**Kick-off: powered walking exoskeleton for the legs**

A rehabilitation group needs a powered exoskeleton in which a person with paraplegia can stand up, walk, climb a kerb and sit down, balancing with crutches. We will build two machines a year, each fitted to its pilot.

**Pilot.** 90 kg, standing on the machine's feet. Hip to knee is 440 mm, knee to ankle 380 mm, hips 350 mm across. Some correction of both leg lengths must be possible at fitting without new parts.

**Movement, all under power**
- Hip: 80° flexion, 20° extension, 20° outward, 8° inward. Sitting at 80° with the legs spread 20° must be possible.
- Knee: 0 to 100°.
- Ankle: 25° each way.
- Unloaded joint speed: 400°/s at 48 V.
- The structure at every powered joint must take 200 N m.

**Size and mass.** At most 680 mm wide when standing, for narrow indoor doors, and 40 kg without the backpack.

**Safety.** An emergency stop must take the torque off all joints. Without power every joint must hold its position, and a helper must be able to free any joint by hand.

**Supply.** A finished backpack brings the batteries (44 to 50 V, nominally 48), computer and EtherCAT master. It fastens with nine M5 screws, in three columns 75 mm apart and three rows 62 and 63 mm apart. From the top row down, its seats lie 0, 7 and 23 mm further forward.

**Environment.** Dry floors, indoors and out. Rain is not required.

**Shop.** We have the usual means of a robotics workshop: machining, sheet metal, welding, several kinds of printing, wiring and test. Suppliers do castings, mouldings, extrusions, composites, heat treatment, coatings, springs, gears and circuit boards.

**Design reasoning**

**What the legs must carry**

Pilot and machine together weigh about 124 kg, or 1,216 N. That leaves out the backpack, whose mass the brief doesn't give; each 10 kg of it adds 8% to the loads below. Three moments set the drives. I leave out the help of the crutches.

- Push-off, with the load 100 mm ahead of the ankle: 1,216 × 0.10 = 122 N m.
- Rising on two knees, with the weight 200 mm behind them: 1,216 × 0.20 / 2 = 122 N m each.
- Standing on one leg, with the hip's sideways axis 94 mm from the middle: 1,216 × 0.094 = 114 N m.

They lie so close together that one drive can serve every joint. A smaller one for the sideways hip would save little mass and add a second set of pieces, at two machines a year.

**Keeping the drive beside the limb**

A motor and strain-wave gear on the joint axis is the obvious choice. The motor takes 50 mm over its windings, gear and output bearing about 45, brake and encoder about 20: 115 mm in all. The pilot's leg fills the space up to about 220 mm from the middle, so the drive must grow outward. With a 13 mm shank outside it, the machine would be 2 × (220 + 115 + 13) = 696 mm wide.

Instead the motor lies along the limb. It turns a 12 × 5 ball screw, whose nut pushes a 38 mm crank through two 72 mm links. This actuator is 70 mm wide, and the machine is 606 mm over the shanks. From pivot to motor end it measures 202 mm, so the hip and knee drives fit end to end in the 440 mm thigh with 36 mm between them.

**Torque through the stroke**

The ratio is 2π × 38 / 5 = 48:1 in mid-stroke and falls to 31:1 at 120°. The motor gives 4.7 N m peak. At 90% efficiency that makes 202 N m at best and 131 at worst. By joint:

- Ankle, near level: about 200 N m against 122.
- Hip pitch, at 80° flexion: 168, against 54 for a 55 kg trunk leaning 200 mm forward over two hips.
- Knee, at 90°: 160 against 122.
- Hip roll, at its weakest end: 150 against 114.

Lasting torque when standing is only 32 to 47 N m, so long stands rest on the brakes.

Peak thrust is 4.7 × 0.9 × 2π / 0.005 = 5.3 kN, against the screw's 9 kN static rating. At 120° the links stand at 26° and press the carriage sideways with 2.6 kN, half its 5.3 kN rating. The carriage is centred under the link pins, so this force puts no moment on it.

The links are 42CrMo4 steel, 8 × 7 mm. Both carry strain gauges, because the reading must be their sum however they share the load.

**Holding without power**

A friction brake on the rotor, with one face at 20 mm radius and a coefficient of 0.35, needs 4.7 / (0.35 × 0.02) = 670 N of spring. No solenoid that fits here lifts that. A toothed plate needs only about 5 N.

Three 20° teeth a side leave 80° windows, which last 4.2 ms at 3,200 rpm. The plate needs about 4 ms, too close to rely on: the drop must be timed, and the plate lightened if it skips. The price is 1.7 to 2.6° of play at the joint.

For the helper, a button with a 45° cone lifts the plate 2.4 mm over teeth 1.5 mm high. A spring returns it, so it can't be left released.

**Hips that follow the body**

The sideways hip axis could sit outside the leg, 255 mm from the middle. The body turns about a point some 90 mm out, so at 20° the cuff would drag about 55 mm along the thigh. I put the axes behind the pelvis at 94 mm, and an arm reaches round to each hip.

That arm is twisted by 1,216 × 0.155 = 188 N m. It is a milled 7075 channel, 38 mm wide, with a 2 mm lid that is bonded and held by thirteen screws. Closed, it is over ten times stiffer in twist than the open channel.

**Thigh, shank and foot**

A carbon thigh shell would save about 0.2 kg a leg, but it needs a mould for four shells a year. The mass limit doesn't force it. The sleeve is folded from 2.5 mm 5052 sheet and open at the back, so the drives' covers can come off in place.

The shank is a 13 × 68 mm blade of 7075 outside the ankle drive. On one leg the load stands 143 mm inboard of it: 174 N m, or about 94 MPa in the plain blade with its rounded edges. The bend above, with its cable groove, is the place to strain-gauge.

At the foot, a 12 × 42 mm beam of 7075 carries the load under a 3 mm plate. Its root sees 89 MPa of bending and 73 MPa of twist at push-off, about 155 MPa combined.

Dowels carry the joint torque across the bolted faces at hip arm, shank and foot. In the shank they stand 83 mm apart and take 2.4 kN each at 200 N m. The thigh sleeve has none: its worst screw then carries 1.3 kN, and whether friction holds that must be worked out.

**Making sixteen drives a year**

That number pays for no casting or moulding tools. Housings, cranks and most limb pieces are milled from 7075 aluminium; hip saddles, cuff brackets, motor housings and drive trays are milled from 6061. Inside corners get cutter radii, 8.5 mm in the housing's cavity.

The pivot shaft is turned, hardened and ground, as needle rollers run on it. Covers, stops, clamps and midsoles are printed in PA12, with 0.3 mm gaps where they fit loosely. Flat plates are laser-cut; the back plate, the waist band's shell and the thigh cuffs are then rolled.

Motors, screws, rails, bearings, solenoids, encoders, fans and servo drives are bought.

**Cables through moving joints**

Power and bus pass from drive to drive, and at hips and knees they cross the joint through the hollow output block. There they take about one turn round the pivot shaft, clamped at both ends. The turn opens from 11 to 15 mm radius as the joint bends, so the cables flex without being pulled. A 30 A fuse protects each leg.

Two stop loops reach all eight drives. Either one removes the torque and drops the brakes.

**Assembly and service**

1. Screw, rail, links and crank go into the housing from its open end. The pivot shaft is pressed in across them.
2. Bearings, brake and motor follow from the rear, then electronics and cover. Each drive is tested alone.
3. Pelvis, hips, thighs, shanks and feet plug together by the same 36 × 48 mm output block. End caps then hide its screws.

Covers come off by flush screws while the drive stays in its limb.

**Check against the brief**

The model still lacks the screw's higher-rated bearing pair, the brake's clutch and the covers over the crank forks, all needed before release.

- **Pilot, 90 kg:** to be tested. The plain sections have reserve, with 94 and 155 MPa against about 460 at yield, but screw holes and the shank's grooved bend need a proof load and, as every step loads them, a fatigue sum.
- **Pilot's size:** met, with 440 mm from hip to knee, 378 from knee to ankle and up to 362 inside the waist band.
- **Travel:** met. Hip 90° flexion, 30° extension, 25° out and, with the other leg upright, 10° in; knee 120°; ankle 35° each way.
- **Sitting with spread legs:** to be tested. I expect about 1 mm between end cap and waist band at 80° flexion and 25° spread; if they touch, the band's tips must be shortened. The sideways axis runs fore and aft, so 20° leans the shanks out but opens the seated thighs by only 3°. Is that the spread you need?
- **Speed:** 400°/s needs 3,183 rpm at the highest ratio. The motor's 3,200 on 48 V covers that on paper with no reserve, so it is to be tested; at 44 V the speed falls to about 370°/s.
- **Structure, 200 N m:** missed in the last degrees before 120°. There it means 8.1 kN of thrust, for which the screw's bearing pair has no reserve. Walking and rising stay clear of that end. At the other end, as with a straight knee, it is still 7.7 kN, and a proof load must show that the pair holds. Before release the drive needs a pair with a higher axial rating, whose wider seat will crowd the brake's solenoid.
- **Kerb:** not shown. One knee then lifts the whole weight: at 60° it gives 192 N m, enough for 1,216 N up to 158 mm behind it. That distance and the crutches' share must be worked out.
- **Width:** met, 606 mm.
- **Mass:** met on estimate, 34 to 36 kg without the pieces still lacking, which may add 0.5 kg a drive at most; to be weighed.
- **Leg length:** partly met. A second set of holes in the drives alone would only shorten the thigh, so the sleeve has one too: the thigh can be 9 or 18 mm shorter or longer. The longer settings take a second set of leads between hip and knee drive, which comes with the machine. The shank can be lengthened by 9 mm, with longer leads from knee to ankle drive that come with the machine too, but not shortened, as its drive would meet the shin bracket. Is that enough for your pilots, or should we make shanks to measure?
- **Stop, hold and hand release:** provided at all eight joints. Stop and hand release are to be tested; a sure hold after a stop in fast swing is missed. The helper must ease the limb's load off the teeth before the button frees the joint. The toothed brake can't slip, so a stop in fast swing can overload screw and teeth, which must then be inspected. If they break, the pilot falls, so before release the brake needs a clutch that holds every standing load but slips before screw or teeth give way; it must not lengthen the drive, as the ankle's already ends 1 mm below the shin bracket.
- **Backpack and supply:** met, with nine M5 threads on the given pattern and EtherCAT drives that stand 80 V.
- **Environment:** met for dry floors indoors. Dust outdoors is to be tested, as covers are vented and the crank forks are open. Guarding the fingers is missed: a fingertip can be crushed in the forks, so before release they must be covered at every angle. The cover has to make way for the output block, which swings through the same opening, without filling the narrow gap to the waist band.
- **Heat in long walks:** to be tested, and doubtful. On one leg the sideways hip needs 114 N m against 42 lasting, so without crutches it can bear that (42/114)² = 14% of the time, less than walking asks. If the crutches don't take enough, it needs a stronger motor.

design.py (build123d, millimetres) builds the pieces and their assembly, and ends with product, the parts list, where each made piece names the folder of its shop programs. Its other words: bodies: what moves as one, the first standing still; joins: how the copies of a body hold; joints: a tree, each at 0 in the pose drawn; stops: copies that meet at the end of a range; loops: pins that close a linkage; couples: gears, screws, belts and cables; springs: their two ends; cables: drawn only; order: each copy with the way it comes from, and how far; show: about six seconds of the product at work; carries: the load of its use; yearly: how many are made in a year; spec: the ratings, loads, sizes and flows of such a product; drives: what moves each axis; tools: tool points with their payload; balances: it walks, flies, swims or balances. Part 1 of 4:

FILE: design.py
"""Powered lower-limb exoskeleton: eight ball-screw linkage actuators drive hip roll, hip pitch, knee and ankle."""

import math
from typing import NamedTuple

from build123d import *


# ---------------------------------------------------------------- skeleton
LEG_X, HIP_Z, THIGH, SHANK = 255, 950, 440, 375
KNEE_Z, THIGH_Z = HIP_Z - THIGH, HIP_Z - THIGH / 2
ANKLE_Y, ANKLE_Z = -50, KNEE_Z - SHANK
ROLL_X, ROLL_Y, ROLL_Z, ROLL_LEAN = 94, 155, 1000, 44
SIDES = {"left": 1, "right": -1}
# Angle of each output block from its actuator's long axis: standing, least, most. A printed stop stands at each end.
SWING = {"hip roll": (74, 64, 99), "hip": (90, 0, 120), "knee": (0, 0, 120), "ankle": (35, 0, 70)}

# ---------------------------------------------------------------- fits and fasteners
SLIP, BOND, PRESS, LEAD_IN, PRINT_GAP = 0.05, 0.04, 0.01, 0.5, 0.3
PITCH = {3: 0.5, 4: 0.7, 5: 0.8, 6: 1}
CLEAR = {3: 3.4, 4: 4.5, 5: 5.5, 6: 6.6}
SUNK_HEAD = 2.24  # ISO 10642 head, in diameters
DRILL_POINT = 140
DOWEL_PRESS = 0.02  # undersize reamers for the dowels
DOWEL_SLIP = 0.03  # oversize reamers where a piece slips onto a pair of dowels: it takes up the scatter of their distance
SHAFT_PRESS = 0.03  # the pivot shaft in both cheeks
FRAME_DOWEL, DOWEL_GRIP = (6, 12), {"shank": 7.2, "arm": 6.2}  # they pass the joints' torque across bolted faces; how deep they are pressed in
CUP_PRESS = 0.04  # a drawn cup's seat in light metal, R7
GROMMET_L, GROMMET_WALL, GROMMET_SQUEEZE = 8, 0.75, 0.1  # sleeves in the cable ways
CRANK_LINER_L, ARM_LINER_L = 37, 15

# ---------------------------------------------------------------- actuator: X to the output, Y along the pivot, Z to the cover
HALF, BELLY, BEVEL, INNER = 35, -73, 18, 30
AXIS_Z = BELLY + HALF
MOTOR_END, SEAM, BULKHEAD, FRONT = -202, -138, -113, 22
WALL_TOP, DECK, FLOOR, BOARD_Z = 7, -3, -69, 5
HOUSING_SIDE = [(SEAM, BELLY), (FRONT, BELLY), (FRONT, 15), (-13, 23, 17), (-21, WALL_TOP, 6.5), (SEAM, WALL_TOP)]
CAVITY_STEPS, CAVITY_R = [(INNER, -51), (23, -61), (16, FLOOR)], 8.5  # half width, floor
MOUNTS, FIT_STEP = [(-131, -22), (-105, 0), (-55, -22)], 9  # a second set of holes fits the leg to its wearer
MOUNT_DOWELS = [(-128, -34), (-45, -34)]
SIDE_SCREW_Z, TRAY_SCREW_X, SPARE_MOUNT_X = 1, (-82, -58, -33), -132
CAP_SCREWS, REBATE = [(13, -21), (13, -42)], (7, 32.5, -49, -14)  # from X, out to Y, from Z, to Z
WINDOW, WINDOW_W = ((-104, -11.5), (-89, -11.5)), 9

# Ball screw 12 x 5, size 9 rail, crank and twin links
SCREW_D, LEAD, COLLAR_D, JOURNAL_D, TAIL_D = 12, 5, 14, 8, 6
NUT_D, NUT_L, NOSE_D, NOSE_L = 24, 22, 20, 8
CRANK_R, CRANK_LAG, LINK_L, PIN_D, PIN_L, EYE_R, BUSH_D = 38, 130, 72, 8, 18, 9, 10
LINK_Y, LINK_W, LINK_H, FORK_GAP, CELL_SPAN, CELL_T = 20, 8, 7, 0.5, (13, 27), 1
FORK = (LINK_Y - LINK_W / 2 - FORK_GAP, LINK_Y + LINK_W / 2 + FORK_GAP)
RAIL_W, RAIL_H, RAIL_SPAN, RAIL_PITCH = 9, 6.5, (-121, 4), 20
TAIL_SCREW_X = 17
RAIL_SCREW_X = [TAIL_SCREW_X - RAIL_PITCH * k for k in range(1, 7)]
# The carriage stands centred under the links' pins, so their side thrust (2.6 kN at most) puts no moment on it. At the rear it runs into a tunnel.
CARRIAGE_W, CARRIAGE_L, CARRIAGE_TOP, CARRIAGE_THREAD = 20, 50, FLOOR + 10, 3
CARRIAGE_SCREWS = [(a * 13, b * 7.5) for a in (-1, 1) for b in (-1, 1)]  # size 9, extra long: 26 x 15, M3 x 3
TUNNEL_HALF, TUNNEL_SPAN, TUNNEL_R = 11.5, (FLOOR - 0.2, CARRIAGE_TOP + 1.5), 3.2
BLOCK_REAR, BLOCK_FRONT, BLOCK_TOP, BLOCK_FOOT, FOOT_HALF_L, SCREW_ROOM = -14, 9.5, 14, 5.5, 16, 6.6
TAIL_X, TAIL_HALF, HOOD_HALF, HOOD_R, HOOD_T, HOOD_TIP = 13, 9, 11.5, 55, 3, -25
HORN_SPAN, HORN_TOP, HORN_R, TAIL_DOWEL, TAIL_DOWEL_AT = (-40, 20), -48, 6.5, (5, 14), (-34, -56)
TAIL_FOOT_X = TAIL_X - 2  # under the horns the foot ends here, before their root radius runs out to an edge

# Hard stops, round the screw so that they load neither rail nor links
STOP_GAP, REAR_STOP_D, REAR_STOP_BORE, BULKHEAD_BORE = 0.05, 28, 16.5, 21
STOP_BORE, STOP_TONGUE, STOP_SCREWS = 13.5, 3, [(s * 5, AXIS_Z - 17) for s in (-1, 1)]

# Bearings (bore, outside, width)
THRUST, PIVOT, TAIL, WASHER = (10, 26, 16), (18, 24, 16), (TAIL_D, 13, 5), (18.2, 32, 1.45)
RECESS_D, RECESS_X, RING_D, RING_BORE, RING_T = 62, SEAM + 2, 28, 20, 4
THRUST_X = RECESS_X + RING_T
HEAD_D, CAP_T, LID_T, RELIEF, SHAFT_LEAD = 21, 1, 1, (0.8, 0.3), 0.3  # the pivot shaft's head, its cap, the encoder cover, the groove under the head, lead-ins
CAP_PILOT_D, CAP_PILOT_L = 13, 4
READ_HEAD, READ_HEAD_D, LOBES = (-17, -11), 12, (24, 16)

# Crank and output block
BARREL_R, EAR_IN, WEB_X, WEB_Z = 20, 9.5, -16, -19
END_PLAY = 0.4  # of the crank with its two washers between the cheeks
CRANK_HALF = INNER - WASHER[2] - END_PLAY / 2
OUT_HALF, OUT_TOP, OUT_BOTTOM, OUT_END, OUT_ROOT, OUT_R = 18, -2, -50, 62, 26, 4.5
LOWER_ROOT_R, UPPER_ROOT_R = 12, 6  # roots of the neck between barrel and output block, which every step bends
CHANNEL_HALF, CHANNEL_TOP, CHANNEL_END = 12, -23, 52
WAY_D, WAY_Z, GROOVE_HALF, GROOVE_FLOOR = 12, -11, 11, -17.5  # cable way
# Service loop: clamped in the crank and on the tray, the cables take a full turn round the pivot shaft, which opens as the joint bends
CABLE_D, TWIN_W, SOLE_LEAD_D, CABLE_SQUEEZE, LOOP_R, LOOP_GROWTH = 3.4, 7, 1.5, 0.2, 11.2, 0.035  # radius at 0 degrees, and mm more for each degree
GRIP_FLAT, GRIP_SLIT, GRIP_Z, SET_SCREW_L = 4, 0.8, {"power": 0.9, "bus": -2.5}, 5
CLAMP_X, CLAMP_W, CLAMP_HALF, JAW_H, CLAMP_SCREW_Y, CLAMP_Y = -31.5, 9, 19.5, 4.5, 15, {"power": 0, "bus": 9, "sole": -9}
OUT_SCREW_X, OUT_SCREW_Z = (37, 55), (-10, -40)
SOCKET_WALL, SOCKET_MOUTH, SOCKET_END = 4, 29, 68
SOCKET_HALF, SOCKET_TOP, SOCKET_BOTTOM = OUT_HALF + SOCKET_WALL, OUT_TOP + SOCKET_WALL, OUT_BOTTOM - SOCKET_WALL

# Motor and brake
STATOR_D, STATOR_BORE, STACK, END_TURNS, BRAKE_ROOM = 60, 32, (-193, -149), 3, 57
ROTOR_D, HUB_D, HUB_REAR, KEY_X, KEY_W, KEY_L = 31, 22, -186, -168, 2, 16
ROTOR_NUT_H = 8
CAP_X, CAP_FLOOR, SPIGOT_L = -197, -199.5, 1.5
MOTOR_BOLTS = [(a * 15, b * 31) for a in (-1, 1) for b in (-1, 1)]  # from the screw axis
BOLT_SEAT, SHAFT_END, MAGNET, ENCODER_D = MOTOR_END + 3, -194.5, (5, 2.5), 20
LEAD_NOTCH = (5.5, 12)  # the winding's leads leave its outer rim here, clear of the hub's disc
# Three narrow teeth a side leave windows of 80 degrees: 4.2 ms at 3200 rpm, and the plate drops home in 4 ms.
DISC_D, DISC_X, DISC_T, TEETH, TOOTH_ANGLE, TOOTH_IN, TOOTH_H = 48, -143, 1.5, 3, 20, 18, 1.5
PLATE_D, PLATE_T, PLATE_BORE, LUG_W, LUG_PLAY = 56, 3, 34, 8, 0.25
LUG_TIP = HALF - 1.5  # sunk, so that no sleeve or shank can pinch the plate
PLATE_X = DISC_X + TOOTH_H
BRAKE_LIFT = RECESS_X - PLATE_X - PLATE_T  # 1 more than the teeth, for the thrust pair's width tolerance and the plate's tilt
SOLENOID_R, SOLENOID_D, SOLENOID_X, SOLENOID_L, PLUNGER_D = 22.5, 15, -130, 16, 6
SPRING_D, SPRING_WIRE, SPRING_FREE = 9, 0.6, 16  # 4.2 N closed and 5.6 N lifted, on 19 g of plate and plunger
SPRING_L = SOLENOID_X - PLATE_X - PLATE_T
# The hand release is a button whose 45 degree cone wedges the plate off. It works only while it is held down: its spring brings it back, and the brake closes.
RELEASE_D, CONE_TIP_R, RELEASE_IDLE, RELEASE_TRAVEL = 7, 0.3, 0.6, 3
RELEASE_X, RELEASE_LIFT = PLATE_X - RELEASE_IDLE - CONE_TIP_R, RELEASE_TRAVEL - RELEASE_IDLE
RELEASE_BODY, RELEASE_COLLAR, BUTTON_D, BUTTON_TOP = 8.5, (11, 13), 6, 22
RETURN_D, RETURN_WIRE, RETURN_FREE = 10, 0.6, 24  # 3.2 N at rest and 4.1 N pressed
RETURN_L = RELEASE_COLLAR[0] - DECK

# Electronics under the cover
BOARD_T, BOARD_SPAN, BOARD_HALF, DRIVE_X, DRIVE = 1.6, (-127, -42), 28.5, -76, (35, 30, 12)
BOARD_NOTCH = (-103, -94, 22.5)  # from X, to X, in to Y: leads from below come up here
BOARD_SCREWS = [(x, s * 24.5) for x in (-120, DRIVE_X) for s in (-1, 1)]
COVER_POSTS = [(-133, y) for _, y in BOARD_SCREWS[:2]]  # the cover's two front screws hold the board as well
TRAY_HALF_L, TRAY_INNER, TRAY_T, PAD_T = 16.5, 20, 3, 1
TRAY_ARM_SPAN = (-3, BOARD_Z - 1)  # two arms reach forward under the board to the bar of the cable clamp
FAN, FAN_X, FAN_Z, FAN_T, FAN_HOLE = 50, -173, 3.5, 10, 4.3
FAN_CORNERS = [(a * 20, b * 20) for a in (-1, 1) for b in (-1, 1)]
FAN_SCREWS = [(FAN_X + x, y) for x, y in FAN_CORNERS if x == y]
# The sockets on top of the board: X and Y of the mouth, and the way it looks in degrees from X
SOCKETS = {
    "front power": (-43.5, 0, 0), "load cell A": (-42.5, 12.3, 0), "load cell B": (-42.5, -12.3, 0), "joint encoder": (-42.5, 22, 0), "sole": (-42.5, -22.6, 0),
    "rear power": (-117, -13, 180), "motor": (-120, 2.6, 180), "thermistors": (-126.5, 15.4, 180), "brake": (-106, 23.5, 0), "fan": (-86.5, 24.5, 180),
    "bus in": (-66.5, 13, 90), "bus out": (-80, 13, 90), "motor encoder": (-94, 13, 90),
}
POWER_SOCKET, BELLY_SOCKET = (14, 16, 8), (-97.5, -19)  # wide, long, high; an upright one under the board serves the roll actuators

# Cover and end cap
COVER_T, COVER_TOP, LID_TOP, LID_HALF, LID_END, SKIRT_Z = 2, 18, 17, 33, -21.5, -18.5
GRILLE_R, GRILLE_SLOTS, GRILLE_PITCH, GRILLE_W, OUTLET_HALF = 25, 8, 6, 3, 17
LAMPS = [(-112, 12), (-112, 18)]
CAP_SIDE = [(FRONT, 15), (65, 2, 5), (61, -22, 45), (42, -49, 30), (27, BELLY), (FRONT, BELLY)]
CAP_SLOT, CAP_LIP = SOCKET_HALF + 1, SOCKET_BOTTOM - 2

# ---------------------------------------------------------------- pelvis: origin midway between the roll axes
HUB_TOP, HUB_RIDGE, HUB_NECK, HUB_FLOOR = 98, (10, 102), 14, 6
HUB_POCKETS = [[(2, 41), (26, 52), (35, 33), (13, -3), (2, -3)], [(0, 44), (21, 55), (10, 79), (-10, 79), (-21, 55)]]
HUB_NOTCH = (12, 11, 93)  # from X, out to Y, from Z
LEG_WINDOW, FEED_GROOVE = (18.3, 32, WAY_D), (16, 3, 48)  # x, z, diameter; wide, deep, down to Z
BAND_SCREWS = [(s * x, z) for s in (-1, 1) for x, z in ((19, 56), (17, 3))]
POST_HALF, POST_FLOOR, POST_TOP, POST_SCREW_Y, PLUG = 18, 109, 130, 11.5, (22, 19)
PLUG_Z = POST_FLOOR + PLUG[1] / 2
TONGUE_IN, TONGUE_HALF, TONGUE_REAR, BACK_SCREW_Z = 7, 14, [(15.5, POST_TOP), (15.5, 165), (8, 250)], (139, 212, 238)  # two ribs inside the spine
PAD_THICK, BACK_T = 12, 4
BACK_CURVE = [(-26, 50), (-26, 178, 200), (22, 340, 200), (22, 440)]  # between pad and plate
PAD_HALF = [(130, 426, 58), (108, 122, 60), (62, 62, 35)]
BACK_HALF = [(38, 424, 8), (47, 419, 8), (128, 419, 52), (106, POST_TOP, 22)]
BOSS_X, BOSS_ROWS, BACK_EYE = 75, {"Top": (402, 28, 15), "Middle": (340, 20, 8), "Low": (277, 20, 11)}, (418, 5)  # height, diameter, rise; height, diameter
SPINE_TOP = 258
BAND_Y, BAND_Z, BAND_H, BAND_HALF, BAND_R, BAND_TURN, BAND_TIP = -43, 25, 110, 204, 72, 100, 52  # the hips' end caps pass it when the pilot sits with spread legs
BAND_LAYERS, BAND_CORNER, RIM_W = (3, 12, 8), 25, 22  # shell, liner, rim
MOUNT_HALF, MOUNT_SPAN, MOUNT_T, PILLAR_D, JUNCTION_Y = 25, (-22, 62), 2, 8, -26.5
JUNCTION_HALF, JUNCTION_SPAN, JUNCTION_SCREWS, JUNCTION_NOTCH = 22, (-18.5, 56), [(-19, 45), (19, 45), (0, 8)], (16.5, 25, 39)  # notch: from X, from Z, to Z
JUNCTION_PLUGS = {"feed": (5.5, 52.5), "leg power": (8, 26), "leg bus": (6.8, -7), "bus in": (0, -15)}

# ---------------------------------------------------------------- hip link
SADDLE_T, SADDLE_WEB = 4, BELLY - 10
SADDLE_SIDE = [(-146, -22, 8), (-107, 14, 8), (-81, -7, 12), (-52, -11, 12), (-4, -62, 6), (-14, SADDLE_WEB), (-108, SADDLE_WEB), (-108, -62, 10.5)]
SADDLE_STEPS = [(HALF + SLIP, -62), (28.5, -68), (22.5, BELLY)]
ARM_BOLTS, ARM_WAY_X = [(x, s * 12) for x in (-42, -72) for s in (-1, 1)], -56
ARM_DOWELS = [(-32, -12), (-82, 12)]
ARM_HALF, ARM_R, ARM_WALL, ARM_ROOF, ARM_LID_T = 19, 48, 7.5, 4, 2

# ---------------------------------------------------------------- thigh: origin midway between hip and knee
SLEEVE_L, SLEEVE_T, SLEEVE_R, SLEEVE_GAP = 384, 2.5, 3, 0.6
SLEEVE_PLAY = 0.3  # a side, for the scatter of four bends; the screws spring the open flanks onto the housings
SLEEVE_INNER = HALF + SLEEVE_PLAY
SLEEVE_HALF = SLEEVE_INNER + SLEEVE_T
CUFF_R, CUFF_T, CUFF_H, CUFF_Y, CUFF_TURN, CUFF_FLATS, CUFF_CORNER = 99, 4, 88, -9, 108, (38, 35), 20
CUFF_SCREW_ANGLE, CUFF_SCREW_Y, CUFF_SCREW_Z, BRACKET_H = 48, (-12, -37), 7, 26
BRACKET_WAIST = THIGH + 2 * (MOTOR_END - FIT_STEP) - 1  # its height between the two motors, set to the short thigh

# ---------------------------------------------------------------- shank: origin on the knee axis
SHANK_T, SHANK_FRONT, SHANK_REAR, NECK_REAR, SHANK_EDGE = 13, -60, 8, -6, 4
SHANK_X = HALF + SHANK_T / 2
SHANK_PATH = [(0, -SOCKET_END + 4), (0, -82, 20), (SHANK_X, -118, 25), (SHANK_X, -SHANK - FRONT)]
SHIN_BOX, SHIN_WALL, SHIN_HINGE = (-172, -130), 4, (-135, -134.5)  # from z, to z; y, z
SHIN_SCREWS = [(y, z) for y in (-10, -38) for z in (-162, -141)]
SHIN_FLOOR, SHIN_WAY = 3, (-22, 22, -56, -38)  # a web that keeps the cells square, and its window for cables and air
KNUCKLE_R, KNUCKLE_H, EAR_T, EAR_GAP, HINGE_D, HINGE_L, SHIN_OPEN = 20, 49, 7, 0.1, 10, 20, 90
STOP_PIN_R, STOP_PIN_D, STOP_PIN_L, STOP_PIN_GRIP = 16, 5, 12, 8.2
LOCK_D, LOCK_L = 10, 70
SHIN_C, SHIN_R, SHIN_T, SHIN_H, SHIN_TURN, SHIN_FLAT = (-102, 57), 58, 4, 135, 112, 17
SHIN_RIB, SHIN_RIM, PANEL_R = (6, 26), 5, 6  # the upright rib, from X to X off the cuff's middle, and the rim round the four sunk panels
SHIN_BEAD, SHIN_SADDLE, SHIN_SADDLE_W, SHELL_SCREWS, SHELL_SCREW_Y = 2, 3.5, 8, [(-98, s * 20) for s in (-1, 1)], 2.5

# ---------------------------------------------------------------- foot: origin on the floor under the ankle axis
TREAD_T, SOLE_TOP, FOOT_Z, FOOT_T, FILM_T, NOTCH_Z = 6, 23, 29, 3, 1, 12
CUSHION_T, FILM_INSET, SOLE_WEB = FOOT_Z - SOLE_TOP, 17, 1.5
EDGE_CLEAR = 3.6  # ISO 273 coarse for M3: the printed midsole strays over its length
SOLE = [(-124, 109, 42), (-146, -40, 150), (-165, -140, 90), (-143, -198, 50), (-95, -216, 50), (-50, -187, 55), (-32, -100, 150), (-27, 10, 150), (-31, 109, 42)]
EDGE_SCREWS = [(-78, 103), (-121, 80), (-131, 22), (-141, -45), (-155, -122), (-143, -179), (-103, -204), (-60, -182), (-44, -128), (-36, -55), (-36, 74)]
BEAM_Y, BEAM_HALF, BEAM_T, BEAM_ROOT_R, BEAM_END, BEAM_TOP = -12, 21, 12, 6, -120, 63
KEEL_X, KEEL_HALF, KEEL_TIP, KEEL_L, KEEL_T = -86, 19, 9, 105, 12
KEEL_Z = FOOT_Z - KEEL_T
FOOT_SCREWS = [(x, BEAM_Y + s * 13) for x in (-112, -82, -52) for s in (-1, 1)]
BINDING_HOLES = [(-92, -47), (-97, -128), (-43, -84), (-45, -98), (-47, -112)]
BEAM_SCREWS = [(BEAM_Y + s * 9, z) for s in (-1, 1) for z in (41.5, 56.5)]
BEAM_DOWEL, BEAM_DOWELS = (6, 20), [(BEAM_Y + s * 15.5, 49) for s in (-1, 1)]  # they carry the ankle's torque
BRACKET_BOTTOM, HOLLOW_WALL, FOOT_WAY_Z, FOOT_WAY_D, FOOT_GROOVE = 33, 5, 49, 11, (5, 2.5)  # the groove: wide, deep

X, Y, Z = Vector(1, 0, 0), Vector(0, 1, 0), Vector(0, 0, 1)
CUT, KEEP = Mode.SUBTRACT, Mode.INTERSECT


# ================================================================ sketches
def polar(r, angle, centre=(0, 0)):
    return centre[0] + r * math.cos(math.radians(angle)), centre[1] + r * math.sin(math.radians(angle))


def turn_at(before, corner, after):
    """Headings into and out of a corner, and its turn in radians (left is positive)."""
    a, b = (Vector(*corner[:2]) - Vector(*before[:2])).normalized(), (Vector(*after[:2]) - Vector(*corner[:2])).normalized()
    return a, b, math.atan2(a.cross(b).Z, a.dot(b))


def outline(corners):
    """A face from corners (a, b) or (a, b, radius)."""
    arcs = []
    for k, corner in enumerate(corners):
        p, (a, b, turn) = Vector(*corner[:2]), turn_at(corners[k - 1], corner, corners[(k + 1) % len(corners)])
        r = corner[2] if len(corner) > 2 else 0
        run = r * math.tan(abs(turn) / 2)
        arcs.append((p - a * run, p + (b - a).normalized() * r * (1 / math.cos(turn / 2) - 1), p + b * run) if run > 1e-6 else (p,))
    edges = []
    for arc, following in zip(arcs, arcs[1:] + arcs[:1]):
        if len(arc) == 3:
            edges.append(Edge.make_three_point_arc(*arc))
        if (following[0] - arc[-1]).length > 1e-6:
            edges.append(Edge.make_line(arc[-1], following[0]))
    face = Face(Wire(edges))
    return face if face.normal_at().Z > 0 else -face


def beside(path, d, closed=False):
    """The corners of a path, moved d to its left."""
    moved = []
    for k, corner in enumerate(path):
        if closed or 0 < k < len(path) - 1:
            a, b, turn = turn_at(path[k - 1], corner, path[(k + 1) % len(path)])
        else:
            p, q = path[:2] if k == 0 else path[-2:]
            a = b = (Vector(*q[:2]) - Vector(*p[:2])).normalized()
            turn = 0
        p = Vector(*corner[:2]) + Z.cross(a + b).normalized() * d / math.cos(turn / 2)
        moved.append((p.X, p.Y, max(corner[2] - math.copysign(1, turn) * d, 0) if len(corner) > 2 else 0))
    return moved


def ribbon(path, left, right):
    """The strip between two offsets of a path."""
    return outline(beside(path, left) + beside(path, right)[::-1])


def mirrored(half):
    return [*half, *[(-c[0], *c[1:]) for c in reversed(half) if c[0]]]


def rectangle(a0, a1, b0, b1, r=0):
    return outline([(a0, b0, r), (a1, b0, r), (a1, b1, r), (a0, b1, r)])


def disc(d, at=(0, 0)):
    return Face(Wire.make_circle(d / 2)).moved(Pos(*at))


def hull(p, rp, q, rq):
    """Two circles and the tangents between them; a slot if the radii are equal."""
    way, lean = math.degrees(math.atan2(q[1] - p[1], q[0] - p[0])), math.degrees(math.acos((rp - rq) / math.dist(p, q)))
    a = [polar(rp, way + t, p) for t in (lean, 180, -lean)]
    b = [polar(rq, way + t, q) for t in (-lean, 0, lean)]
    return Face(Wire([Edge.make_three_point_arc(*a), Edge.make_line(a[2], b[0]), Edge.make_three_point_arc(*b), Edge.make_line(b[2], a[0])]))


def slot(p, q, width):
    return hull(p, width / 2, q, width / 2)


def blends(half, root, r, width):
    """Fills the two corners where a bar of that half width rises from a step; a negative r looks down."""
    return rectangle(-half - width, half + width, *sorted((root, root + r))) - [disc(2 * abs(r), (s * (half + abs(r)), root + r)) for s in (-1, 1)]


def octagon(grow=0):
    """The motor's section about the screw axis."""
    return outline(beside(mirrored([(HALF - BEVEL, -HALF), (HALF, BEVEL - HALF), (HALF, HALF - BEVEL), (HALF - BEVEL, HALF)]), -grow, True))


def bevelled(half, bottom, bevel, top):
    """An actuator's section: upright sides and a bevelled belly."""
    return outline(mirrored([(half - bevel, bottom), (half, bottom + bevel), (half, top)]))


# ================================================================ features
def _extrude(sketches, plane, way, start, end, mode, frame):
    sketches = sketches if isinstance(sketches, list) else [sketches]
    faces = [face.moved(frame * Pos(way * min(start, end)) * plane.location) for sketch in sketches for face in sketch.faces()]
    return extrude(faces, abs(end - start), dir=heading(frame, way), mode=mode)


def along_x(sketch, start, end, mode=Mode.ADD, frame=Location()):
    """Extrudes a sketch drawn in (y, z)."""
    return _extrude(sketch, Plane.YZ, X, start, end, mode, frame)


def along_y(sketch, start, end, mode=Mode.ADD, frame=Location()):
    """Extrudes a sketch drawn in (x, z)."""
    return _extrude(sketch, Plane.XZ, Y, start, end, mode, frame)


def along_z(sketch, start, end, mode=Mode.ADD, frame=Location()):
    """Extrudes a sketch drawn in (x, y)."""
    return _extrude(sketch, Plane.XY, Z, start, end, mode, frame)


def turned(profile, axis=Axis.Z, mode=Mode.ADD):
    """Revolves a profile of (radius, place along the axis)."""
    across = Plane(axis.position, z_dir=axis.direction).x_dir
    return revolve(Face(Wire.make_polygon([axis.position + across * r + axis.direction * h for r, h in profile])), axis, mode=mode)


def tube(bore, outside, start, end, axis=Axis.Z):
    return turned([(bore / 2, start), (outside / 2, start), (outside / 2, end), (bore / 2, end)], axis)


def flat_face(part, way, level):
    """The largest flat face that looks along way at that level."""
    return max((f for f in part.faces().filter_by(GeomType.PLANE) if f.normal_at().dot(way) > 0.999 and abs(f.center().dot(way) - level) < 1e-3), key=lambda f: f.area)


def round_tips(part, thickness, radius):
    """Rounds the four corners of a strip."""
    fillet([e for e in part.edges() if abs(e.length - thickness) < 1e-3], radius)


def point(frame, *at):
    return (frame * Pos(*at)).position


def heading(frame, way):
    return point(frame, way) - frame.position


class Drilled(NamedTuple):
    """A hole from its mouth: drill, tap, ream, bore or mill (flat-bottomed)."""

    kind: str
    at: Vector
    way: Vector
    d: float
    depth: float
    mouth: float = 0
    pitch: float = 0

    def profile(self):
        r, cone = self.d / 2, 1 / math.tan(math.radians(DRILL_POINT / 2))
        start = [(0, 0), (self.mouth / 2, 0), (r, self.mouth / 2 - r)] if self.mouth else [(0, 0), (r, 0)]
        if self.kind in ("bore", "mill"):
            return [*start, (r, self.depth), (0, self.depth)]
        core = [(self.drill / 2, self.depth), (self.drill / 2, self.drilled)] if self.kind != "drill" else []
        return [*start, (r, self.depth), *core, (0, self.drilled + self.drill / 2 * cone)]

    @property
    def drill(self):
        return round(self.d - 0.2, 1) if self.kind == "ream" else self.d - self.pitch

    @property
    def drilled(self):
        return self.depth + {"tap": 2.5 * self.pitch, "ream": 1}.get(self.kind, 0)

    def moved(self, frame):
        return self._replace(at=point(frame, self.at), way=heading(frame, self.way))

    def flipped(self):
        return self._replace(at=Vector(-self.at.X, self.at.Y, self.at.Z), way=Vector(-self.way.X, self.way.Y, self.way.Z))


def holes(kind, points, way, d, depth, mouth=0, pitch=0):
    return [Drilled(kind, Vector(p), way, d, depth, mouth, pitch) for p in points]


def tapped(points, way, d, depth, pitch=0):
    return holes("tap", points, way, d, depth, pitch=pitch or PITCH[d])


def through(points, way, screw, wall):
    return holes("drill", points, way, CLEAR[screw], wall + 0.5)


def sunk(points, way, screw, wall):
    return holes("drill", points, way, CLEAR[screw], wall + 0.5, SUNK_HEAD * screw)


def bored(points, way, d, depth):
    return holes("bore", points, way, d, depth, d + 2 * LEAD_IN)


def reamed(points, way, d, depth):
    return holes("ream", points, way, d, depth, d + LEAD_IN)


def both_sides(kind, places, half, *sizes):
    """The same holes, at (x, z), into the faces at y = half and y = -half."""
    return [hole for s in (1, -1) for hole in kind([(x, s * half, z) for x, z in places], Y * -s, *sizes)]


def moved(table, frame):
    return [hole.moved(frame) for hole in table]


def handed(table):
    """A left piece's holes, and its mirror image's."""
    return [table, [hole.flipped() for hole in table]]


def drill(table):
    """Cuts a table of holes into the piece being built."""
    add([Solid.revolve(Face(Wire.make_polygon([(r, 0, h) for r, h in hole.profile()])), 360, Axis.Z).moved(Plane(hole.at, z_dir=hole.way).location) for hole in table], mode=CUT)


def seats(table):
    """Where the screws of a table of holes sit."""
    return [Plane(hole.at, z_dir=-hole.way).location for hole in table]


# ================================================================ where the actuators stand
class Actuator(NamedTuple):
    number: int
    side: str
    joint: str
    place: Location
    carrier: str  # the link that holds the housing
    output: str  # the link that holds the crank

    @property
    def name(self):
        return f"{self.side} {self.joint}"

    @property
    def angle(self):
        return SWING[self.joint][0]

    @property
    def crank(self):
        return self.place * Rot(0, -self.angle, 0)

    @property
    def screw(self):
        return self.place * Pos(0, 0, AXIS_Z)

    @property
    def slider(self):
        return self.screw * Pos(slider_x(self.angle), 0, 0)

    def link(self, s):
        rise = polar(CRANK_R, self.angle - CRANK_LAG)[1] - AXIS_Z
        return self.slider * Pos(0, s * LINK_Y, 0) * Rot(0, -math.degrees(math.asin(rise / LINK_L)), 0)


def slider_x(angle):
    """Where the nut block's pins stand at that output angle."""
    x, z = polar(CRANK_R, angle - CRANK_LAG)
    return x - math.sqrt(LINK_L**2 - (z - AXIS_Z) ** 2)


def leg(side, first):
    s, (run, rise) = SIDES[side], polar(1, ROLL_LEAN)
    frames = [
        ("hip roll", (s * ROLL_X, ROLL_Y, ROLL_Z), (-s * run, 0, -rise), (-s * rise, 0, run), f"{side} hip link", "pelvis"),
        ("hip", (s * LEG_X, 0, HIP_Z), Z, Y, f"{side} thigh", f"{side} hip link"),
        ("knee", (s * LEG_X, 0, KNEE_Z), -Z, Y, f"{side} thigh", f"{side} shank"),
        ("ankle", (s * LEG_X, ANKLE_Y, ANKLE_Z), -Z, -Y, f"{side} shank", f"{side} foot"),
    ]
    return [Actuator(first + k, side, joint, Plane(at, x_dir=u, z_dir=v).location, *links) for k, (joint, at, u, v, *links) in enumerate(frames)]


ACTUATORS = leg("left", 1) + leg("right", 5)
ROLLS, HIPS, KNEES, ANKLES = (ACTUATORS[k::4] for k in range(4))
PELVIS = Pos(0, ROLL_Y, ROLL_Z)
AT_HIP, AT_THIGH, AT_KNEE = ([Pos(s * LEG_X, 0, z) for s in SIDES.values()] for z in (HIP_Z, THIGH_Z, KNEE_Z))
AT_FOOT = [Pos(s * LEG_X, ANKLE_Y, 0) for s in SIDES.values()]
AT_SHIN = [knee * Pos(0, *SHIN_HINGE) for knee in AT_KNEE]
FLIPS = [Location(), Rot(0, 180, 0)]  # a left piece serves the right leg upside down
CRANK_PIN = polar(CRANK_R, -CRANK_LAG)
OUT_SCREWS = [(x, z) for x in OUT_SCREW_X for z in OUT_SCREW_Z]


# ================================================================ actuator pieces
RAIL_HOLES = sunk([(x, 0, BELLY) for x in (TAIL_SCREW_X, *RAIL_SCREW_X)], Z, 4, FLOOR - BELLY)
TRAY_HOLES = both_sides(sunk, [(x, SIDE_SCREW_Z) for x in TRAY_SCREW_X], HALF, 3, HALF - INNER)
CAP_HOLES = both_sides(sunk, CAP_SCREWS, HALF, 3, HALF - REBATE[1])
SCREW_REAR, SOLENOID_REAR = [(RECESS_X, 0, AXIS_Z)], [(RECESS_X, 0, AXIS_Z + SOLENOID_R)]
HOUSING_HOLES = [
    *RAIL_HOLES, *TRAY_HOLES, *CAP_HOLES,
    *sunk([(RAIL_SCREW_X[-1] - RAIL_PITCH, 0, BELLY)], Z, 4, FLOOR - BELLY),  # stays open: it drains the tunnel
    *both_sides(tapped, [(x + k * FIT_STEP, z) for x, z in MOUNTS for k in (0, 1)], HALF, 5, 8.5),
    *both_sides(tapped, [(SPARE_MOUNT_X, SIDE_SCREW_Z)], HALF, 5, HALF - INNER + 1.6),
    *both_sides(reamed, [(x + k * FIT_STEP, z) for x, z in MOUNT_DOWELS for k in (0, 1)], HALF, FRAME_DOWEL[0] + DOWEL_SLIP, HALF - INNER + 0.5),
    *holes("mill", [(0, -HALF, 0)], Y, HEAD_D + 0.5, CAP_T),
    *reamed([(0, HALF - LID_T, 0)], -Y, HEAD_D - SHAFT_PRESS, HALF - LID_T + INNER - 2),  # both seats of the pivot shaft are reamed in line
    *reamed([(0, -INNER, 0)], -Y, PIVOT[0] - SHAFT_PRESS, HALF - INNER + 1),
    *both_sides(reamed, [TAIL_DOWEL_AT], HALF, TAIL_DOWEL[0] - DOWEL_PRESS, HALF - CAVITY_STEPS[1][0] + 1),
    *holes("drill", [(READ_HEAD[0], HALF - LID_T, READ_HEAD[1])], -Y, READ_HEAD_D, HALF - INNER),
    *bored([(SEAM, 0, AXIS_Z)], X, RECESS_D, RECESS_X - SEAM),
    *holes("mill", SCREW_REAR, X, BULKHEAD_BORE, BULKHEAD - RECESS_X + 1),
    *holes("bore", SCREW_REAR, X, THRUST[1], RING_T + THRUST[2]),
    *holes("tap", SCREW_REAR, X, RING_D, RING_T + 0.5, pitch=1),
    *bored(SOLENOID_REAR, X, SOLENOID_D, SOLENOID_X + SOLENOID_L - RECESS_X - 1),
    *holes("drill", SOLENOID_REAR, X, 8, BULKHEAD - RECESS_X + 0.5),
    *tapped([(SEAM, y, AXIS_Z + z) for y, z in MOTOR_BOLTS], X, 3, 10.5),
    *tapped([(x, y, BOARD_Z) for x, y in BOARD_SCREWS[:2]], -Z, 3, 6),
    *tapped([(x, y, DECK) for x, y in COVER_POSTS], -Z, 3, 6),
]


def encoder_lid(grow=0):
    return disc(LOBES[0] + grow) + slot(polar(LOBES[0] / 2, math.degrees(math.atan2(READ_HEAD[1], READ_HEAD[0]))), READ_HEAD, LOBES[1] + grow)


def make_housing():
    with BuildPart() as housing:
        along_y(outline(HOUSING_SIDE), -HALF, HALF)
        along_x(bevelled(HALF, BELLY, BEVEL, 2 * BARREL_R), SEAM, FRONT, KEEP)
        for half, floor in CAVITY_STEPS:
            along_z(rectangle(BULKHEAD, FRONT + 2 * CAVITY_R, -half, half, CAVITY_R), floor, 2 * BARREL_R, CUT)
        # The rail is pushed against this shoulder
        wall = CAVITY_STEPS[-1][0]
        along_z(outline([(-100, wall + 1), (-100, wall), (-92, wall, CAVITY_R), (-80, RAIL_W / 2), (-12, RAIL_W / 2), (0, wall, CAVITY_R), (8, wall), (8, wall + 1)]), FLOOR, FLOOR + 1)
        # Over the bulkhead: two seats for the board, and a deck for cables and cooling air
        along_z(rectangle(SEAM, BULKHEAD + CAVITY_R, -INNER, INNER), BOARD_Z, WALL_TOP, CUT)
        deck = mirrored([(INNER, SEAM - 1), (INNER, -125, 3.5), (TRAY_INNER, -125), (TRAY_INNER, BULKHEAD + 1)])
        along_z(outline([(c[1], c[0], *c[2:]) for c in deck]), DECK, WALL_TOP, CUT)
        along_x(rectangle(-HALF, HALF, AXIS_Z - LUG_W / 2 - 1, AXIS_Z + LUG_W / 2 + 1), SEAM, RECESS_X, CUT)
        along_x(rectangle(-TUNNEL_HALF, TUNNEL_HALF, *TUNNEL_SPAN, TUNNEL_R), SEAM, BULKHEAD + 2, CUT)
        along_x(rectangle(-REBATE[1], REBATE[1], *REBATE[2:], 3.5), REBATE[0], FRONT, CUT)
        along_z(slot(*WINDOW, WINDOW_W), BELLY, FLOOR, CUT)
        along_y(encoder_lid(PRINT_GAP), HALF - LID_T, HALF, CUT)
        drill(HOUSING_HOLES)
    return housing.part


# Motor housing, cap, rotor, brake and screw are built about the screw axis.
MOTOR_HOUSING_HOLES = [
    *bored([(CAP_X, 0, 0)], X, STATOR_D, STACK[1] - CAP_X),
    *holes("mill", [(RECESS_X, 0, 0)], -X, BRAKE_ROOM, RECESS_X - STACK[1] + 1),
    *through([(CAP_X, *p) for p in MOTOR_BOLTS], X, 3, 30),
    *through([(SEAM, *p) for p in MOTOR_BOLTS], -X, 3, 30),
    *reamed([(RELEASE_X, 0, HALF)], -Z, RELEASE_D, HALF - BRAKE_ROOM / 2 + 1),
]


def make_motor_housing():
    with BuildPart() as housing:
        along_x(octagon(), CAP_X, SEAM)
        along_x(disc(RECESS_D - BOND), SEAM, RECESS_X - 0.2)
        chamfer(flat_face(housing, X, RECESS_X - 0.2).edges(), LEAD_IN)
        drill(MOTOR_HOUSING_HOLES)
        along_x(rectangle(-HALF, HALF, -LUG_W / 2 - LUG_PLAY, LUG_W / 2 + LUG_PLAY), PLATE_X - 0.5, RECESS_X, CUT)  # guides the brake's lugs
        along_x([rectangle(*sorted(s * y for y in LEAD_NOTCH), 0, HALF) for s in (-1, 1)], STACK[1], RECESS_X, CUT)
    return housing.part


MOTOR_BOLT_HOLES = through([(BOLT_SEAT, *p) for p in MOTOR_BOLTS], X, 3, CAP_X - BOLT_SEAT)
MOTOR_CAP_HOLES = [*MOTOR_BOLT_HOLES, *holes("mill", [(CAP_FLOOR, 0, 0)], -X, ENCODER_D + 0.1, 0.5)]


def make_motor_cap():
    with BuildPart() as cap:
        along_x(octagon(), MOTOR_END, CAP_X)
        along_x(disc(STATOR_D - BOND), CAP_X, CAP_X + SPIGOT_L)
        chamfer(flat_face(cap, X, CAP_X + SPIGOT_L).edges(), LEAD_IN)
        along_x([disc(STATOR_D - 4), rectangle(-3, 3, 0, HALF)], CAP_FLOOR, CAP_X + SPIGOT_L, CUT)
        along_x([slot((y, z), (2 * y, 2 * z), 6.5) for y, z in MOTOR_BOLTS], MOTOR_END, BOLT_SEAT, CUT)
        drill(MOTOR_CAP_HOLES)
    return cap.part


def teeth(first, outside):
    """The brake's teeth, with radial flanks."""
    wedges = [outline([(0, 0), *[polar(outside, first + 360 * k / TEETH + s * TOOTH_ANGLE / 2) for s in (-1, 1)]]) for k in range(TEETH)]
    return [wedge & (disc(outside) - disc(2 * TOOTH_IN)) for wedge in wedges]


ROTOR_HUB_PROFILE = [
    (JOURNAL_D / 2, HUB_REAR), (HUB_D / 2 - LEAD_IN, HUB_REAR), ((HUB_D - BOND) / 2, HUB_REAR + LEAD_IN), ((HUB_D - BOND) / 2, STACK[1]),
    (13, STACK[1]), (13, DISC_X - DISC_T), (DISC_D / 2, DISC_X - DISC_T), (DISC_D / 2, PLATE_X), (COLLAR_D / 2, PLATE_X),
    (COLLAR_D / 2, THRUST_X), (JOURNAL_D / 2 + LEAD_IN, THRUST_X), (JOURNAL_D / 2, THRUST_X - LEAD_IN),
]
KEYWAY_TO = JOURNAL_D / 2 + KEY_W / 2 + 0.1


def make_rotor_hub():
    with BuildPart() as hub:
        turned(ROTOR_HUB_PROFILE, Axis.X)
        along_x(disc(PLATE_D) - disc(COLLAR_D + 2) - teeth(90, PLATE_D), DISC_X, PLATE_X, CUT)
        along_x(rectangle(0, KEYWAY_TO, -KEY_W / 2, KEY_W / 2), HUB_REAR, THRUST_X, CUT)  # DIN 6885 key 2 x 2
    return hub.part


BRAKE_PLATE_HOLES = tapped([(PLATE_X + PLATE_T, 0, SOLENOID_R)], -X, 3, PLATE_T + 1.5)


def make_brake_plate():
    with BuildPart() as plate:
        along_x(disc(PLATE_D) + rectangle(-LUG_TIP, LUG_TIP, -LUG_W / 2, LUG_W / 2), PLATE_X, PLATE_X + PLATE_T)
        along_x(teeth(-90, PLATE_D), DISC_X, PLATE_X)
        along_x([disc(5, (a * (PLATE_D / 2 + 0.4), b * (LUG_W / 2 + 2.5))) for a in (-1, 1) for b in (-1, 1)], PLATE_X, PLATE_X + PLATE_T, CUT)  # reliefs at the lugs
        along_x(disc(PLATE_BORE), DISC_X, PLATE_X + PLATE_T, CUT)
        drill(BRAKE_PLATE_HOLES)
    return plate.part


CONE_TIP, RELEASE_R, RELEASE_SHOULDER = AXIS_Z + PLATE_D / 2, (RELEASE_D - SLIP) / 2, DECK + RELEASE_TRAVEL
RELEASE_PROFILE = [
    (0, CONE_TIP), (CONE_TIP_R, CONE_TIP), (RELEASE_R, CONE_TIP + RELEASE_R - CONE_TIP_R), (RELEASE_R, RELEASE_SHOULDER), (RELEASE_BODY / 2, RELEASE_SHOULDER),
    (RELEASE_BODY / 2, RELEASE_COLLAR[0]), (RETURN_D / 2, RELEASE_COLLAR[0]), (RETURN_D / 2, RELEASE_COLLAR[1]), (BUTTON_D / 2, RELEASE_COLLAR[1]),
    (BUTTON_D / 2, BUTTON_TOP - LEAD_IN), (BUTTON_D / 2 - LEAD_IN, BUTTON_TOP), (0, BUTTON_TOP),
]


def make_brake_release():
    # Its cone stands behind the plate's upper edge. The collar stops under the cover, the shoulder on the motor housing
    with BuildPart() as release:
        turned(RELEASE_PROFILE)
    return release.part


def make_release_spring():
    with BuildPart() as spring:
        tube(RETURN_D - 2 * RETURN_WIRE, RETURN_D, 0, RETURN_L)
    return spring.part


RING_HOLES = holes("drill", [(0, s * 11.8, 0) for s in (-1, 1)], X, 1.8, 2)  # for a pin spanner


def make_bearing_ring():
    with BuildPart() as ring:
        tube(RING_BORE, RING_D, 0, RING_T, Axis.X)
        chamfer(ring.edges().filter_by(GeomType.CIRCLE).group_by(SortBy.RADIUS)[-1], LEAD_IN)
        drill(RING_HOLES)
    return ring.part


CARRIAGE_HOLES = through([(x, y, CARRIAGE_TOP - AXIS_Z + BLOCK_FOOT) for x, y in CARRIAGE_SCREWS], -Z, 3, BLOCK_FOOT)
NUT_BLOCK_HOLES = [
    *CARRIAGE_HOLES,
    *holes("drill", [(BLOCK_FRONT, 0, 0)], -X, NOSE_D - 1, BLOCK_FRONT - BLOCK_REAR + 0.5),
    *tapped([(BLOCK_FRONT, 0, 0)], -X, NOSE_D, NOSE_L + 1.5, pitch=1),
    *reamed([(0, CRANK_HALF, 0)], -Y, PIN_D - DOWEL_PRESS, 2 * CRANK_HALF + 1),
]


def make_nut_block():
    bottom = CARRIAGE_TOP - AXIS_Z
    with BuildPart() as block:
        along_y(outline([(BLOCK_REAR, -EYE_R), (EYE_R, -EYE_R, EYE_R), (EYE_R, EYE_R, EYE_R), (BLOCK_REAR, EYE_R)]), -CRANK_HALF, CRANK_HALF)
        fillet(block.edges().filter_by(Axis.Z).group_by(Axis.X)[0], 5)
        for s in (-1, 1):
            along_y(rectangle(-EYE_R - FORK_GAP, BLOCK_FRONT, bottom, BLOCK_TOP), s * FORK[0], s * FORK[1], CUT)
        along_z(rectangle(BLOCK_REAR, BLOCK_FRONT, -FORK[0], FORK[0]), bottom, BLOCK_TOP)
        along_z(rectangle(-FOOT_HALF_L, FOOT_HALF_L, -FORK[0], FORK[0]), bottom, bottom + BLOCK_FOOT)
        along_z([slot((x, y), (2 * x, y), SCREW_ROOM) for x, y in CARRIAGE_SCREWS[:2]], bottom + BLOCK_FOOT, BLOCK_TOP, CUT)
        drill(NUT_BLOCK_HOLES)
    return block.part


def link_sketch():
    blank = disc(2 * EYE_R) + rectangle(0, LINK_L, -LINK_H / 2, LINK_H / 2) + disc(2 * EYE_R, (LINK_L, 0))
    return blank.fillet_2d(4, [v for v in blank.vertices() if abs(abs(v.Y) - LINK_H / 2) < 1e-3])


LINK_HOLES = reamed([(x, LINK_W / 2, 0) for x in (0, LINK_L)], -Y, BUSH_D, LINK_W + 1)


def make_link():
    with BuildPart() as link:
        along_y(link_sketch(), -LINK_W / 2, LINK_W / 2)
        drill(LINK_HOLES)
    return link.part


CRANK_HOLES = [
    *bored([(0, CRANK_HALF, 0)], -Y, PIVOT[1] - CUP_PRESS, 2 * CRANK_HALF + 0.5),  # one bore keeps the needles in line; their cups are pressed in flush
    *holes("mill", [(0, -CRANK_HALF, 0)], Y, PIVOT[1] - CUP_PRESS, 2 * LEAD_IN, PIVOT[1] - CUP_PRESS + 2 * LEAD_IN),
    *reamed([(CRANK_PIN[0], CRANK_HALF, CRANK_PIN[1])], -Y, PIN_D - DOWEL_PRESS, 2 * CRANK_HALF + 1),
    *both_sides(tapped, OUT_SCREWS, OUT_HALF, 5, 7.7),
    *tapped([(x, 0, OUT_TOP) for x in OUT_SCREW_X], -Z, 5, 6),
    *holes("drill", [(OUT_END, 0, WAY_Z)], -X, WAY_D, OUT_END - BARREL_R + 4),
]


def output_section(grow=0):
    return rectangle(-OUT_HALF - grow, OUT_HALF + grow, OUT_BOTTOM - grow, OUT_TOP + grow, OUT_R + grow)

def make_crank():
    arm = hull((0, 0), BARREL_R, CRANK_PIN, EYE_R)
    web = outline([(0, OUT_TOP), (OUT_ROOT, OUT_TOP), (OUT_ROOT, OUT_BOTTOM), (OUT_ROOT - 4, OUT_BOTTOM), (8, -14)])
    side, far = arm + web, -2 * CRANK_R
    roots = [v for v in side.vertices() if all(v.distance_to(corner) > 1e-3 for corner in arm.vertices() + web.vertices())]
    for root, radius in zip(sorted(roots, key=lambda v: v.Y), (LOWER_ROOT_R, UPPER_ROOT_R)):
        side = side.fillet_2d(radius, side.vertices().sort_by_distance(root)[:1])
    with BuildPart() as crank:
        along_y(arm, -CRANK_HALF, CRANK_HALF)
        along_y(side, -OUT_HALF, OUT_HALF)
        along_x(output_section(), OUT_ROOT, OUT_END)
        chamfer(flat_face(crank, X, OUT_END).edges(), 2 * LEAD_IN)
        # A fork for each link, and between them room for the screw and the hood
        along_x([rectangle(a, b, far, BARREL_R) for a, b in (FORK, (-FORK[1], -FORK[0]), (-EAR_IN, EAR_IN))], far, WEB_X, CUT)
        along_z([rectangle(far, 6, *sorted((s * FORK[0], s * FORK[1])), 4.2) for s in (-1, 1)], far, WEB_Z, CUT)
        along_z([rectangle(far, OUT_ROOT, -EAR_IN, EAR_IN), rectangle(2, CHANNEL_END, -CHANNEL_HALF, CHANNEL_HALF, 4.2)], far, CHANNEL_TOP, CUT)
        along_z(rectangle(far, OUT_ROOT - 2, -GROOVE_HALF, GROOVE_HALF, 5.5), GROOVE_FLOOR, BARREL_R, CUT)  # room for the cables' loop
        drill(CRANK_HOLES)
    return crank.part


GRIP_END = OUT_END - 0.2


def make_cable_grip():
    # A slit bush in the crank's way. The block's two set screws shut it on the flat twin and the bus cable
    twin, power, bus = (TWIN_W - CABLE_D) / 2, GRIP_Z["power"], GRIP_Z["bus"]
    with BuildPart() as grip:
        along_x(disc(WAY_D - PRINT_GAP) & rectangle(-WAY_D, WAY_D, -WAY_D, GRIP_FLAT), GRIP_END - CRANK_LINER_L, GRIP_END)
        along_x(slot((-twin, power), (twin, power), CABLE_D) + slot((0, power), (0, bus), CABLE_D) + rectangle(0, WAY_D, power - GRIP_SLIT, power), 0, OUT_END, CUT)
    return grip.part


# The shaft is the needles' raceway, hardened and ground. Its head is pressed into one cheek and its tip into the other, against the cap
SHAFT_TIP, SHAFT_NECK, SHAFT_HEAD = CAP_T - HALF, INNER + 0.1, HALF - LID_T - 0.1
PIVOT_SHAFT_PROFILE = [
    (0, SHAFT_TIP), (PIVOT[0] / 2 - SHAFT_LEAD, SHAFT_TIP), (PIVOT[0] / 2, SHAFT_TIP + SHAFT_LEAD), (PIVOT[0] / 2, SHAFT_NECK - RELIEF[0]), (PIVOT[0] / 2 - RELIEF[1], SHAFT_NECK - RELIEF[0]),
    (PIVOT[0] / 2 - RELIEF[1], SHAFT_NECK), (HEAD_D / 2 - SHAFT_LEAD, SHAFT_NECK), (HEAD_D / 2, SHAFT_NECK + SHAFT_LEAD), (HEAD_D / 2, SHAFT_HEAD), (0, SHAFT_HEAD),
]
PIVOT_SHAFT_HOLES = [*tapped([(0, SHAFT_TIP, 0)], Y, 5, 16.5), *holes("drill", [(0, SHAFT_TIP, 0)], Y, CAP_PILOT_D, CAP_PILOT_L + 0.5, CAP_PILOT_D + 2 * LEAD_IN), *holes("drill", [(0, SHAFT_HEAD, 0)], -Y, 11, 43)]


def make_pivot_shaft():
    with BuildPart() as shaft:
        turned(PIVOT_SHAFT_PROFILE, Axis.Y)
        drill(PIVOT_SHAFT_HOLES)
    return shaft.part


CAP_PILOT_R, CAP_TIP = CAP_PILOT_D / 2 - 0.15, SHAFT_TIP + CAP_PILOT_L
PIVOT_CAP_PROFILE = [(0, -HALF), (HEAD_D / 2, -HALF), (HEAD_D / 2, SHAFT_TIP), (CAP_PILOT_R, SHAFT_TIP), (CAP_PILOT_R, CAP_TIP - LEAD_IN), (CAP_PILOT_R - LEAD_IN, CAP_TIP), (0, CAP_TIP)]
PIVOT_CAP_HOLES = sunk([(0, -HALF, 0)], Y, 5, HALF + CAP_TIP)


def make_pivot_cap():
    with BuildPart() as cap:
        turned(PIVOT_CAP_PROFILE, Axis.Y)
        drill(PIVOT_CAP_HOLES)
    return cap.part


HORN_IN, HORN_OUT, HORN_BOTTOM = CAVITY_STEPS[2][0] - SLIP, CAVITY_STEPS[1][0] - SLIP, CAVITY_STEPS[1][1] + SLIP
TAIL_SEAT_HOLES = [*bored([(TAIL_X, 0, AXIS_Z)], X, TAIL[1] - PRESS, TAIL[2]), *holes("mill", [(TAIL_X, 0, AXIS_Z)], X, TAIL[1] - 3, TAIL[2] + 1)]
TAIL_BLOCK_HOLES = [*TAIL_SEAT_HOLES, *tapped([(TAIL_SCREW_X, 0, FLOOR)], Z, 4, 8), *both_sides(reamed, [TAIL_DOWEL_AT], HORN_OUT, TAIL_DOWEL[0], HORN_OUT - HORN_IN + 1)]
STOP_THREADS = tapped([(TAIL_X, y, z) for y, z in STOP_SCREWS], X, 3, 6)


def make_tail_block():
    """Carries the screw's far bearing and the front stop, whose thrust two dowelled horns pass to the housing. Its hood closes the actuator's end."""
    post = rectangle(TAIL_X, FRONT, FLOOR, AXIS_Z + TAIL_HALF)
    side = post + ((disc(2 * HOOD_R) - disc(2 * (HOOD_R - HOOD_T))) & rectangle(FRONT - 1, HOOD_R, FLOOR, HOOD_TIP))
    horns = rectangle(*HORN_SPAN, -HORN_OUT, HORN_OUT) - rectangle(2 * HORN_SPAN[0], TAIL_X, -HORN_IN, HORN_IN, HORN_R)
    with BuildPart() as block:
        along_y(side.fillet_2d(3.5, [v for v in side.vertices() if abs(v.X - FRONT) < 1e-3 and FLOOR + 1 < v.Y < AXIS_Z]), -HOOD_HALF, HOOD_HALF)
        for s in (-1, 1):
            along_y(disc(2 * (CRANK_R + EYE_R + 1)), s * TAIL_HALF, s * HOOD_HALF, CUT)  # the crank's forks pass here
        along_z(horns, HORN_BOTTOM, HORN_TOP)
        along_z(horns & rectangle(TAIL_FOOT_X, HORN_SPAN[1], -HORN_IN, HORN_IN), FLOOR, HORN_BOTTOM)
        drill([*TAIL_BLOCK_HOLES, *STOP_THREADS])
    return block.part


TRAY_FLOOR = BOARD_Z - DRIVE[2] - PAD_T
CLAMP_SCREWS, CLAMP_SPAN, CLAMP_Z = [(CLAMP_X, s * CLAMP_SCREW_Y) for s in (-1, 1)], (CLAMP_X - CLAMP_W / 2, CLAMP_X + CLAMP_W / 2), BOARD_Z + JAW_H
DRIVE_TRAY_HOLES = [
    *both_sides(tapped, [(x, SIDE_SCREW_Z) for x in TRAY_SCREW_X[:2]], INNER - SLIP, 3, INNER - TRAY_INNER + 1),
    *both_sides(tapped, [(TRAY_SCREW_X[2], SIDE_SCREW_Z)], INNER - SLIP, 3, 8.5),
    *tapped([(x, y, BOARD_Z) for x, y in BOARD_SCREWS[2:]], -Z, 3, 6),
    *tapped([(x, y, BOARD_Z) for x, y in CLAMP_SCREWS], -Z, 3, BOARD_Z - TRAY_ARM_SPAN[0] + 1),
]


def make_drive_tray():
    """Carries the board and the cable clamp, and leads the drive's heat into the housing's walls."""
    half, front = INNER - SLIP, DRIVE_X + TRAY_HALF_L
    with BuildPart() as tray:
        section = mirrored([(half, TRAY_FLOOR - TRAY_T), (half, BOARD_Z), (TRAY_INNER, BOARD_Z), (TRAY_INNER, TRAY_FLOOR)])
        along_x(outline(section), DRIVE_X - TRAY_HALF_L, front)
        along_z(rectangle(front, CLAMP_SPAN[1], -half, half) - rectangle(DRIVE_X, CLAMP_SPAN[0], -TRAY_INNER, TRAY_INNER, 4.5), *TRAY_ARM_SPAN)
        along_z(rectangle(*CLAMP_SPAN, -half, half), TRAY_ARM_SPAN[1], BOARD_Z)
        drill(DRIVE_TRAY_HOLES)
    return tray.part


CLAMP_HOLES = sunk([(0, y, JAW_H) for _, y in CLAMP_SCREWS], -Z, 3, JAW_H)


def make_clamp_jaw():
    # Two of these, face to face, squeeze power, bus and the sole's lead where the service loop ends
    twin, d = (TWIN_W - CABLE_D) / 2, CABLE_D - CABLE_SQUEEZE
    with BuildPart() as jaw:
        along_z(rectangle(-CLAMP_W / 2, CLAMP_W / 2, -CLAMP_HALF, CLAMP_HALF, 1), 0, JAW_H)
        along_x([slot((-twin, 0), (twin, 0), d), disc(d, (CLAMP_Y["bus"], 0)), disc(SOLE_LEAD_D - CABLE_SQUEEZE, (CLAMP_Y["sole"], 0))], -CLAMP_W, CLAMP_W, CUT)
        drill(CLAMP_HOLES)
    return jaw.part


def carrier_sketch():
    return rectangle(*BOARD_SPAN, -BOARD_HALF, BOARD_HALF, 2) - [rectangle(*BOARD_NOTCH, HALF, 1.5), *[disc(3.2, p) for p in BOARD_SCREWS]]


def make_carrier_board():
    with BuildPart() as board:
        along_z(carrier_sketch(), 0, BOARD_T)
    return board.part


def lid_section(half, bottom, top, r):
    return outline(mirrored([(half, bottom), (half, top, r)]))


# Flush screws in its own face let the cover come off while the actuator stays in its sleeve
COVER_REAR_HOLES = sunk([(*p, LID_TOP) for p in COVER_POSTS], -Z, 3, LID_TOP - DECK)
COVER_FRONT_HOLES = sunk([(*p, LID_TOP) for p in BOARD_SCREWS[2:]], -Z, 3, LID_TOP - BOARD_Z - BOARD_T)
FAN_HOLES = sunk([(*p, COVER_TOP) for p in FAN_SCREWS], -Z, 3, COVER_TOP - FAN_Z - FAN_T)
